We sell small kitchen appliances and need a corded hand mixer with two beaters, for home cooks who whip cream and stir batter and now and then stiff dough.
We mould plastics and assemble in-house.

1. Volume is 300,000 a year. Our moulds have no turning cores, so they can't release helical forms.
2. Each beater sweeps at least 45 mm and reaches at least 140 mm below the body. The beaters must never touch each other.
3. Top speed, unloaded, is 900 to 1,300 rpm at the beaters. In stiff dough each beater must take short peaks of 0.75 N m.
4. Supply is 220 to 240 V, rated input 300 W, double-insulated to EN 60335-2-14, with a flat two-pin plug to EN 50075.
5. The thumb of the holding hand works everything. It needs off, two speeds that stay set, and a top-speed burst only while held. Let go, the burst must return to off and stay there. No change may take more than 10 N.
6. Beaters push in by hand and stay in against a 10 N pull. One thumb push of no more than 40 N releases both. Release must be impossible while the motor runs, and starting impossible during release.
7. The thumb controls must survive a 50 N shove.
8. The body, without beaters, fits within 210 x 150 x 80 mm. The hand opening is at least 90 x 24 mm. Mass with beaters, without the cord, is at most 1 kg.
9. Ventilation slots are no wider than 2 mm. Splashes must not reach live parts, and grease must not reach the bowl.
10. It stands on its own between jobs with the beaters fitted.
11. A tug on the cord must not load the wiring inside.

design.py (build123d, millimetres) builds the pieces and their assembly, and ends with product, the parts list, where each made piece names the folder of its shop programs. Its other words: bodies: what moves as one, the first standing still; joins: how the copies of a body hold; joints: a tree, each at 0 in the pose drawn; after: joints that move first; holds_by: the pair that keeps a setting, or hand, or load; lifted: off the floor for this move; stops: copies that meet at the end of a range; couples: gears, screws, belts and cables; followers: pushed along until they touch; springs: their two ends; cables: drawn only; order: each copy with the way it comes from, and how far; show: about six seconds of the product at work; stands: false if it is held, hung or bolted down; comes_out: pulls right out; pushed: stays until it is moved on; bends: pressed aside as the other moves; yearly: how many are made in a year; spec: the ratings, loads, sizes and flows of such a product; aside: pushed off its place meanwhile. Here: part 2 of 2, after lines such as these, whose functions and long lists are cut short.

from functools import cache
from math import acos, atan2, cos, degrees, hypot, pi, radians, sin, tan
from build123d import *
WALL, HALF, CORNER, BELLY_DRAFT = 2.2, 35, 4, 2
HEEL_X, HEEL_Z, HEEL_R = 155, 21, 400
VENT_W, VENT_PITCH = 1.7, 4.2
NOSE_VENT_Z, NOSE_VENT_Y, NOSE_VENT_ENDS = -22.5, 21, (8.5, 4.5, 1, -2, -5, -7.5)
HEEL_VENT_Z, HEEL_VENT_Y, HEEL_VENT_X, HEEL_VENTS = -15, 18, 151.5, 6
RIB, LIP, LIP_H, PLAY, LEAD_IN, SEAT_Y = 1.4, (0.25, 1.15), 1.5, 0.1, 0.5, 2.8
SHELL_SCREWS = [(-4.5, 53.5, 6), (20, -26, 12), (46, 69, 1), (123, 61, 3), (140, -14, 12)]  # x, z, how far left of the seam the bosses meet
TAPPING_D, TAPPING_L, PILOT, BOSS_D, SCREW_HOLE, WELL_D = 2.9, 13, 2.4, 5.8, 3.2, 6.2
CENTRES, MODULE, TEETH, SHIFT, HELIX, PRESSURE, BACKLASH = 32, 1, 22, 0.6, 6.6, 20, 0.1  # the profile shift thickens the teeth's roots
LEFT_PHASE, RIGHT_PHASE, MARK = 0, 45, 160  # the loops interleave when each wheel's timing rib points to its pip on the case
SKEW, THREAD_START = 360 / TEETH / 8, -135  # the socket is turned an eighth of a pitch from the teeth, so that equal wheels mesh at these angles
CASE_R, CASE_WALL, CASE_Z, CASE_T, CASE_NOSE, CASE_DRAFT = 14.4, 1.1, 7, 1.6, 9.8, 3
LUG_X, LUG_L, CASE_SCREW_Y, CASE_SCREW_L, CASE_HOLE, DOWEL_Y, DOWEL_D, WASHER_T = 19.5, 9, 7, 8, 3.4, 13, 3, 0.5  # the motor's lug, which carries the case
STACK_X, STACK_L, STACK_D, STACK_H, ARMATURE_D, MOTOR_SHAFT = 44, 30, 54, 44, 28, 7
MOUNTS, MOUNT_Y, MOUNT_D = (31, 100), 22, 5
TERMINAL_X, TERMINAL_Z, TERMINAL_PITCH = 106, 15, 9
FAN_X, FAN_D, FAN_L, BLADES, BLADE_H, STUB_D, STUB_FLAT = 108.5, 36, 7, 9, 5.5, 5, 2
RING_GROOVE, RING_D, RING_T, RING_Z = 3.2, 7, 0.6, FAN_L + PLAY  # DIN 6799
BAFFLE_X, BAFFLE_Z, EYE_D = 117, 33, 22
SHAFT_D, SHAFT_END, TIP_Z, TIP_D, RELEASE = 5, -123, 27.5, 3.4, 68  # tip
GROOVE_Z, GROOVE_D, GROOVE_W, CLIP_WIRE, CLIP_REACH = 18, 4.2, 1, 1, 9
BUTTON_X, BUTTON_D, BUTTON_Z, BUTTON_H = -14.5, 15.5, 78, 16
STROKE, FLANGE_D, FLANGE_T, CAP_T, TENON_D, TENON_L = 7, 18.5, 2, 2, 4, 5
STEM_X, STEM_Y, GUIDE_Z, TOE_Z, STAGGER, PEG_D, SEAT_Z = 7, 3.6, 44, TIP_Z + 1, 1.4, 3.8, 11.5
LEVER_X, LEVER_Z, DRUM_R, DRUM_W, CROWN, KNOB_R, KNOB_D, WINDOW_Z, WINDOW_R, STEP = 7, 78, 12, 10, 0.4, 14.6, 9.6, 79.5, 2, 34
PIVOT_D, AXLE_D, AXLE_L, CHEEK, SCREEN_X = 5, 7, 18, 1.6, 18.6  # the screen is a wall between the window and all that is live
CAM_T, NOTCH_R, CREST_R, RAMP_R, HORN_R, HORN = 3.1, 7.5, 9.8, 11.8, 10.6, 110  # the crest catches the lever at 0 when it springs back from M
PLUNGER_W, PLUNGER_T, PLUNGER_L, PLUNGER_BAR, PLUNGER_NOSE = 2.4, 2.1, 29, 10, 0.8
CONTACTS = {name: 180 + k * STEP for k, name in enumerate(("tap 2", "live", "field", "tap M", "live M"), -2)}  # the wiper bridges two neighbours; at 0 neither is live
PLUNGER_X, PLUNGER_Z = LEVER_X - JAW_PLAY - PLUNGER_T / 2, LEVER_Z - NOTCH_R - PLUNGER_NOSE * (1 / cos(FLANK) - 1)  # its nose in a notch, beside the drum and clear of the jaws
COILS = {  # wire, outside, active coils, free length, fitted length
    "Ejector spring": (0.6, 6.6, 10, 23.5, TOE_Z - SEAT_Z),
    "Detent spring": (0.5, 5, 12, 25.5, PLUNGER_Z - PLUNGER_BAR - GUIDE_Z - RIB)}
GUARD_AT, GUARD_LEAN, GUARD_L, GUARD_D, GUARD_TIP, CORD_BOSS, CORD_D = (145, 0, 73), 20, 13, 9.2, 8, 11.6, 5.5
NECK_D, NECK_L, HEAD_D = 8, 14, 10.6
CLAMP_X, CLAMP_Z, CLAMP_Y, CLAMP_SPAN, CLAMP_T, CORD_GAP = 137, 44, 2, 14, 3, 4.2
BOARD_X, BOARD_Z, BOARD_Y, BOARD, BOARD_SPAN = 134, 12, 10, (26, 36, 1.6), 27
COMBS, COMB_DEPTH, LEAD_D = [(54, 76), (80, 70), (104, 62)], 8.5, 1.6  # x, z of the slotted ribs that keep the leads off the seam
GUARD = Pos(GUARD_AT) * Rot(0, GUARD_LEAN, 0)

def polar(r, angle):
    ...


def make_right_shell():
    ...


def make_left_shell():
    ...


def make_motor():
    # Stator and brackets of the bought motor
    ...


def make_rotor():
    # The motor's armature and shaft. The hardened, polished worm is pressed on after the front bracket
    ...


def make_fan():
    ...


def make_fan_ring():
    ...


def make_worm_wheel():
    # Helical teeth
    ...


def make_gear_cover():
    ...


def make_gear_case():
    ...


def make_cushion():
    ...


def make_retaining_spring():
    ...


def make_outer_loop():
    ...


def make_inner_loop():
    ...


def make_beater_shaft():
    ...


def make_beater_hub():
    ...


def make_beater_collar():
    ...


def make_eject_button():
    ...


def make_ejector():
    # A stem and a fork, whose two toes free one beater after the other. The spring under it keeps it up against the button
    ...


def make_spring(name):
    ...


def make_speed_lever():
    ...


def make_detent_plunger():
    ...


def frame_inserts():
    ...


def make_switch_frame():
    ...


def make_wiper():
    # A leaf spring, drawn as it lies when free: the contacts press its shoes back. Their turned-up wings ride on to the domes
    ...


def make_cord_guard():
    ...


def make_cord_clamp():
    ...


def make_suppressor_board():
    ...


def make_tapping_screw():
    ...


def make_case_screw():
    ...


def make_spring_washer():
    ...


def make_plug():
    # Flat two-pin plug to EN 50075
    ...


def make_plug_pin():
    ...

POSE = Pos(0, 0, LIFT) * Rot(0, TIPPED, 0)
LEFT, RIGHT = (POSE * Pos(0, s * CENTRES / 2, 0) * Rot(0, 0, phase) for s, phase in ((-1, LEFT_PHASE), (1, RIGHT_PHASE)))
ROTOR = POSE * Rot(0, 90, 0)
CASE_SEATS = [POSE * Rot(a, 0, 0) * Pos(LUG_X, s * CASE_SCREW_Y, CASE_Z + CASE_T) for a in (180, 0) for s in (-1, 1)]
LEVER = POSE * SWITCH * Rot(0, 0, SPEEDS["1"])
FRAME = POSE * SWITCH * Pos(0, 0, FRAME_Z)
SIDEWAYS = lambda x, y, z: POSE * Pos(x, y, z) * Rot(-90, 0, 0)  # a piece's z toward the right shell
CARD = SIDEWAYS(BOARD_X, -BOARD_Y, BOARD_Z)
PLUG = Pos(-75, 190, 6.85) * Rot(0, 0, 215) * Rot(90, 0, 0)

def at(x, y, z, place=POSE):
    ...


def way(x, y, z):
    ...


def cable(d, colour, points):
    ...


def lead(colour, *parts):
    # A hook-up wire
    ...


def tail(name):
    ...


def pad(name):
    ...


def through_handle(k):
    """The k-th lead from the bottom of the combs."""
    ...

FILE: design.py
def to_motor(k):
    """Down through the baffle's notch, which keeps it off the fan, to one of the motor's three tabs, on which it comes welded."""
    return [*(at(BAFFLE_X + x, (k + 0.6) * LEAD_D - COMB_DEPTH, BAFFLE_Z + z) for x, z in ((-0.3, 5.5), (-1.8, RIB / 2), (-6, -6))),
            *(at(TERMINAL_X - 2, (k - 1) * TERMINAL_PITCH, TERMINAL_Z + z) for z in (6, 0.4))]


CORD_END = [at(CLAMP_X, -CLAMP_Y - CORD_GAP / 2, CLAMP_Z - k) for k in (7, 10)]

CORD = [CORD_END[0], at(CLAMP_X, -CLAMP_Y - CORD_GAP / 2, CLAMP_Z), at(CLAMP_X, -CLAMP_Y - CORD_GAP / 2, CLAMP_Z + 3),
        *(at(0, 0, z, POSE * GUARD) for z in (-NECK_L - 2, 0, GUARD_L / 2, GUARD_L)),
        at(157, 3, 92), at(167, 10, 92), at(175.5, 20, 84), at(180, 32, 67), at(177.5, 43, 45.5), at(169, 50, 24), at(152, 53, 3.5),
        at(130, 66, -25), at(112, 95, -76), at(0, -3, -75, PLUG), at(0, 0, -54, PLUG), at(0, 0, -44, PLUG)]

if __name__ == "__main__":
    tapping, case_screw, cushion, washer, pin = make_tapping_screw(), make_case_screw(), make_cushion(), make_spring_washer(), make_plug_pin()
    wheel, clip, shaft, hub, collar = make_worm_wheel(), make_retaining_spring(), make_beater_shaft(), make_beater_hub(), make_beater_collar()
    assembly = Compound(children=[
        POSE * make_left_shell(),  # Left shell-1
        POSE * make_right_shell(),  # Right shell-1
        *[SIDEWAYS(x, WALL - y, z) * tapping for x, z, y in SHELL_SCREWS],  # Housing screw
        POSE * make_motor(),  # Motor-1
        ROTOR * make_rotor(),  # Rotor-1
        ROTOR * Pos(0, 0, FAN_X) * make_fan(),  # Fan-1
        ROTOR * Pos(0, 0, FAN_X + RING_Z) * make_fan_ring(),  # Fan ring-1
        *[POSE * Pos(x, s * MOUNT_Y, 0) * Rot(-90 * s, 0, 0) * cushion for s in (-1, 1) for x in MOUNTS],  # Cushion
        POSE * make_gear_case(),  # Gear case-1
        POSE * make_gear_cover(),  # Gear cover-1
        *[place * washer for place in CASE_SEATS],  # Spring washer
        *[place * Pos(0, 0, WASHER_T) * case_screw for place in CASE_SEATS],  # Case screw
        *[place * Rot(0, 0, -SKEW) * wheel for place in (LEFT, RIGHT)],  # Worm wheel
        *[place * Pos(0, 0, GROOVE_Z) * Rot(0, 0, -SKEW) * clip for place in (LEFT, RIGHT)],  # Retaining spring
        *[place * shaft for place in (LEFT, RIGHT)],  # Beater shaft
        *[place * make_outer_loop() for place in (LEFT, RIGHT)],  # Outer loop
        *[place * Rot(0, 0, 90) * make_inner_loop() for place in (LEFT, RIGHT)],  # Inner loop
        *[place * Rot(0, 0, -45) * hub for place in (LEFT, RIGHT)],  # Beater hub
        *[place * collar for place in (LEFT, RIGHT)],  # Beater collar
        POSE * Pos(BUTTON_X, 0, 0) * make_ejector(),  # Ejector-1
        POSE * Pos(BUTTON_X, 0, SEAT_Z) * make_spring("Ejector spring"),  # Ejector spring-1
        POSE * Pos(BUTTON_X, 0, BUTTON_Z) * make_eject_button(),  # Eject button-1
        LEVER * make_speed_lever(),  # Speed lever-1
        LEVER * Pos(0, 0, AXLE_L) * make_wiper(),  # Wiper-1
        FRAME * make_switch_frame(),  # Switch frame-1
        *[FRAME * contact for contact in frame_inserts()],  # Contact
        POSE * Pos(PLUNGER_X, 0, PLUNGER_Z) * Rot(0, -90, 0) * make_detent_plunger(),  # Detent plunger-1
        POSE * Pos(PLUNGER_X, 0, GUIDE_Z + RIB) * make_spring("Detent spring"),  # Detent spring-1
        CARD * make_suppressor_board(),  # Suppressor board-1
        *[CARD * Pos(0, s * BOARD_SPAN / 2, BOARD[2]) * tapping for s in (-1, 1)],  # Board screw
        POSE * GUARD * make_cord_guard(),  # Cord guard-1
        SIDEWAYS(CLAMP_X, -CLAMP_Y, CLAMP_Z) * make_cord_clamp(),  # Cord clamp-1
        *[SIDEWAYS(CLAMP_X + s * CLAMP_SPAN / 2, CLAMP_T - CLAMP_Y, CLAMP_Z) * tapping for s in (-1, 1)],  # Clamp screw
        PLUG * make_plug(),  # Plug-1
        *[PLUG * Pos(s * 9.3, 0, 0) * pin for s in (-1, 1)],  # Plug pin
    ])

WHITE, RED = "white plastic", "#a3182d plastic"
SPRING_STAINLESS = ("stainless spring steel 301", "stainless steel")
MOTOR = "universal motor 230 V 300 W with worm shaft, tapped field, chokes and thermal cut-out"
CORD_SET = "cord set 2 x 0.75 with moulded plug EN 50075 250 V 2.5 A"
MADE = {
    "Left shell": ("ABS V0", WHITE), "Right shell": ("ABS V0", WHITE), "Fan": ("PA6 V0", "ivory plastic"), "Cushion": ("rubber CR", "black rubber"),
    "Gear case": ("zinc", "zinc"), "Gear cover": ("zinc", "zinc"), "Worm wheel": ("acetal (POM)", "ivory plastic"), "Retaining spring": SPRING_STAINLESS,
    "Beater shaft": ("stainless steel 304", "stainless steel"), "Outer loop": SPRING_STAINLESS, "Inner loop": SPRING_STAINLESS,
    "Beater hub": ("acetal (POM)", WHITE), "Beater collar": ("acetal (POM)", WHITE), "Ejector": ("acetal (POM)", "ivory plastic"),
    "Eject button": ("ABS", RED), "Speed lever": ("PC V0", RED), "Wiper": ("phosphor bronze", "silver"), "Switch frame": ("PA6-GF30 V0", "black plastic"),
    "Contact": ("brass C260", "silver"), "Detent plunger": ("acetal (POM) with PTFE", "ivory plastic"), "Suppressor board": ("FR4", "green plastic"),
    "Cord guard": ("TPE", WHITE), "Cord clamp": ("PA6", "ivory plastic"), **{name: SPRING_STAINLESS for name in COILS}}
TRAITS = {"Retaining spring": {"flexible": True}, "Wiper": {"flexible": True}, "Speed lever": {"set": True}}
BEATER = ("Beater shaft", "Outer loop", "Inner loop", "Beater hub", "Beater collar")
SIDES = {1: ("left", LEFT_PHASE, 1), 2: ("right", RIGHT_PHASE, -1)}  # name, angle, sense of turning
copies = lambda name, count: [f"{name}-{k + 1}" for k in range(count)]
put = lambda names, direction, travel: {"put": names, "from": way(*direction), "travel": travel}

product = {
    "name": "Hand mixer, 300 W",
    "yearly": 300000,
    "stands": False,  # it is held in the hand; put down, it stands on its heel
    "pieces": {
        **{name: {"folder": name.lower().replace(" ", "_"), "material": material, "finish": finish, **TRAITS.get(name, {})} for name, (material, finish) in MADE.items()},
        "Motor": {"bought": MOTOR, "material": "steel", "finish": "zinc steel", "grams": 310,
                  "threads": [{"male": False, "d": 3, "pitch": 0.5, "from": [LUG_X, s * CASE_SCREW_Y, CASE_Z], "to": [LUG_X, s * CASE_SCREW_Y, -CASE_Z]} for s in (1, -1)]},
        "Rotor": {"bought": MOTOR, "material": "steel", "finish": "steel", "grams": 130},
        "Case screw": {"bought": f"ISO7045 M3x{CASE_SCREW_L}"}, "Spring washer": {"bought": "DIN137 M3"}, "Fan ring": {"bought": f"DIN6799 {RING_GROOVE}"},
        **{name: {"bought": f"TAPPING {TAPPING_D}x{TAPPING_L}"} for name in ("Housing screw", "Board screw", "Clamp screw")},
        "Plug": {"bought": CORD_SET, "material": "PVC", "finish": WHITE, "grams": 14},
        "Plug pin": {"bought": CORD_SET, "material": "brass", "finish": "nickel", "grams": 2}},
    "bodies": {
        "frame": ["Left shell-1"], "rotor": ["Rotor-1", "Fan-1", "Fan ring-1"], "ejector": ["Ejector-1", "Eject button-1"], "plunger": ["Detent plunger-1"],
        "lever": ["Speed lever-1", "Wiper-1"],
        **{f"{side} wheel": [f"Worm wheel-{k}", f"Retaining spring-{k}"] for k, (side, *_) in SIDES.items()},
        **{f"{side} beater": [f"{name}-{k}" for name in BEATER] for k, (side, *_) in SIDES.items()}},
    "joins": [
        ["Fan-1", "Rotor-1", "press"], ["Fan ring-1", "Rotor-1", "snap"], ["Speed lever-1", "Wiper-1", "stake"],
        *[["Switch frame-1", name, "overmould"] for name in copies("Contact", len(CONTACTS))],
        *[[f"Retaining spring-{k}", f"Worm wheel-{k}", "snap"] for k in SIDES],
        *[[f"Beater hub-{k}", f"{name}-{k}", "overmould"] for k in SIDES for name in BEATER[:3]],
        *[[f"Beater collar-{k}", f"Beater shaft-{k}", "overmould"] for k in SIDES]],

    "joints": [
        {"name": "motor", "type": "hinge", "on": "frame", "moves": "rotor", "at": at(STACK_X, 0, 0), "axis": way(1, 0, 0)},
        *[{"name": f"{side} drive", "type": "hinge", "on": "frame", "moves": f"{side} wheel", "at": at(0, -sense * CENTRES / 2, 0), "axis": way(0, 0, 1)} for side, _, sense in SIDES.values()],
        # the beaters come out together; one alone may have to spring the other's loop aside with its hub
        *[{"name": f"{side} release", "type": "slide", "on": f"{side} wheel", "moves": f"{side} beater", "at": at(0, -sense * CENTRES / 2, 0), "axis": way(0, 0, -1), "range": [0, RELEASE],
           "comes_out": True, "lifted": True, "holds_by": [f"Retaining spring-{k}", f"Beater shaft-{k}"]} for k, (side, _, sense) in SIDES.items()],
        {"name": "eject", "type": "slide", "on": "frame", "moves": "ejector", "at": at(BUTTON_X, 0, BUTTON_Z), "axis": way(0, 0, -1), "range": [0, STROKE], "after": {"speed": -STEP}},
        {"name": "speed", "type": "hinge", "on": "frame", "moves": "lever", "at": at(LEVER_X, 0, LEVER_Z), "axis": way(-1, 0, 0), "range": [-2 * STEP, STEP],
         "holds_by": ["Detent plunger-1", "Speed lever-1"]},  # it holds at 0, 1 and 2, and springs back from M
        {"name": "detent", "type": "slide", "on": "frame", "moves": "plunger", "at": at(PLUNGER_X, 0, PLUNGER_Z), "axis": way(0, 0, -1), "range": [0, RAMP_R - NOTCH_R]}],
    "stops": [
        {"joint": "eject", "at": 0, "between": ["Eject button-1", "Left shell-1"]}, {"joint": "eject", "at": STROKE, "between": ["Eject button-1", "Left shell-1"]},
        {"joint": "speed", "at": -2 * STEP, "between": ["Speed lever-1", "Right shell-1"]}, {"joint": "speed", "at": STEP, "between": ["Speed lever-1", "Left shell-1"]},
        *[{"joint": f"{side} release", "at": 0, "between": [f"Beater collar-{k}", f"Worm wheel-{k}"]} for k, (side, *_) in SIDES.items()]],
    "couples": [{"follows": f"{side} drive", "drive": "motor", "ratio": sense / TEETH, "between": [f"Worm wheel-{k}", "Rotor-1"]} for k, (side, _, sense) in SIDES.items()],
    "followers": [
        {"joint": "detent", "between": ["Detent plunger-1", "Speed lever-1"], "toward": -1},
        *[{"joint": f"{side} release", "between": [f"Beater shaft-{k}", "Ejector-1"], "pushed": True} for k, (side, *_) in SIDES.items()]],
    "bends": [*[[f"Retaining spring-{k}", f"Beater shaft-{k}"] for k in SIDES], *[["Wiper-1", name] for name in copies("Contact", len(CONTACTS))]],
    "springs": [
        {"copy": "Ejector spring-1", "from": ["frame", at(BUTTON_X, 0, SEAT_Z)], "to": ["ejector", at(BUTTON_X, 0, TOE_Z)]},
        {"copy": "Detent spring-1", "from": ["frame", at(PLUNGER_X, 0, GUIDE_Z + RIB)], "to": ["plunger", at(PLUNGER_X, 0, PLUNGER_Z - PLUNGER_BAR)]}],
    "cables": [  # class II, no earth: the plastic sleeves part the beaters from the motor's metal
        cable(CORD_D, "white", CORD),
        lead("brown", CORD_END, pad("live in")), lead("blue", CORD_END, pad("neutral in")),
        lead("brown", tail("live"), through_handle(2), [at(124, -3, 37), at(130, 6, 20), at(138, 8, 4)], pad("live out")),
        lead("brown", tail("live"), tail("live M")[::-1]), lead("red", tail("tap 2"), tail("tap M")[::-1]),
        lead("red", tail("tap M"), through_handle(0), to_motor(0)),  # field tap: speed 2 and M
        lead("yellow", tail("field"), through_handle(1), to_motor(1)),  # whole field: speed 1
        lead("blue", pad("neutral out")[::-1], [at(123, 7, 8), at(122.5, 2, 33), at(120.5, -3, 40)], to_motor(2))],
    "order": [
        {"group": "drive", "steps": [
            {"put": ["Motor-1", "Rotor-1"]}, put(["Worm wheel-1"], (0, -1, 0), 30), put(["Worm wheel-2"], (0, 1, 0), 30),  # timed by their ribs, then greased
            *[put(names, (0, 0, s), 45) for s, half, pair in ((-1, "Gear case-1", (1, 2)), (1, "Gear cover-1", (3, 4)))
              for names in ([half], [f"Spring washer-{k}" for k in pair], [f"Case screw-{k}" for k in pair])],
            *[put([f"Retaining spring-{k}"], (*polar(1, phase - SKEW), 0), 15) for k, (_, phase, _) in SIDES.items()],  # pushed on along the slot, never over the sleeve's end
            put(["Fan-1"], (1, 0, 0), 20), put(["Fan ring-1"], (0, 0, 1), 20),
            put(["Cushion-1", "Cushion-2"], (0, -1, 0), 15), put(["Cushion-3", "Cushion-4"], (0, 1, 0), 15)]},
        {"group": "contacts", "steps": [{"put": copies("Contact", len(CONTACTS))}, put(["Switch frame-1"], (1, 0, 0), 20)]},  # the frame is moulded round them
        {"group": "lever", "steps": [{"put": ["Speed lever-1"]}, put(["Wiper-1"], (1, 0, 0), 15)]},
        {"group": "detent", "steps": [{"put": ["Detent plunger-1"]}, put(["Detent spring-1"], (0, 0, -1), 25)]},
        {"group": "ejector", "steps": [{"put": ["Ejector-1"]}, put(["Ejector spring-1"], (0, 0, -1), 30), put(["Eject button-1"], (0, 0, 1), 25)]},
        {"group": "controls", "steps": [{"put": ["@lever"]}, put(["@ejector"], (-1, 0, 0), 15)]},  # the bolt is hooked into the ring
        *[{"group": f"{side} beater", "steps": [  # collar and hub are moulded on, not slid on
            {"put": [f"Beater shaft-{k}"]}, put([f"Beater collar-{k}"], (0, 0, 1), 85), put([f"Inner loop-{k}"], (*polar(1, phase), 0), 30),
            put([f"Outer loop-{k}"], (*polar(1, phase + 90), 0), 30), put([f"Beater hub-{k}"], (0, 0, -1), 20)]} for k, (side, phase, _) in SIDES.items()],
        {"put": ["Left shell-1"]},
        *[put([name], (0, 1, 0), 70) for name in ("@drive", "Suppressor board-1", "@detent")],
        {**put(["@controls"], (0, 1, 0), 70), "aside": {"Detent plunger-1": way(0, 0, NOTCH_R - DRUM_R)}}, put(["@contacts"], (0, 1, 0), 70),
        put(copies("Board screw", 2), (0, 1, 0), 30), put(["Cord guard-1"], (0, 1, 0), 20), put(["Cord clamp-1"], (0, 1, 0), 20), put(copies("Clamp screw", 2), (0, 1, 0), 30),
        {"put": ["Plug-1", *copies("Plug pin", 2)], "from": [0, 0, 1], "travel": 20},  # it comes moulded on the cord, which is threaded through the guard, clamped and pushed on to the board's tabs
        put(["Right shell-1"], (0, 1, 0), 60), put(copies("Housing screw", len(SHELL_SCREWS)), (0, 1, 0), 65),
        put(["@left beater", "@right beater"], (0, 0, -1), RELEASE)],
    "show": [
        {"move": {"motor": 360 * TEETH}, "seconds": 1.2, "steady": True},
        {"move": {"speed": STEP}, "seconds": 0.3},
        {"move": {"motor": 3 * 360 * TEETH}, "seconds": 1.6, "steady": True},
        {"move": {"speed": -STEP}, "seconds": 0.5},
        {"move": {"eject": STROKE}, "seconds": 1.7},
        {"move": {"left release": RELEASE, "right release": RELEASE}, "seconds": 0.7},
        {"move": {"eject": 0}, "seconds": 0.3}],
    "spec": {
        "volts": 230, "watts": 300, "grams": 790,
        "flows": [{"of": "air", "in": at(HEEL_X - 6, HEEL_VENT_Y + 4, HEEL_VENT_Z + 3 * VENT_PITCH), "out": at(-10, HALF - 7, NOSE_VENT_Z + 2 * VENT_PITCH)}],
        "work": [{"drive": "eject", "by": "finger", "out": f"{side} release", "travel": 4.5, "newtons": 18} for side, *_ in SIDES.values()],
        "loads": [{"joint": "eject", "newtons": 60}, {"joint": "speed", "newtons": 60},  # a thumb's full force, and each beater's share of 0.11 N m at the motor
                  *[{"joint": f"{side} drive", "newton_metres": 0.85} for side, *_ in SIDES.values()]]},
}
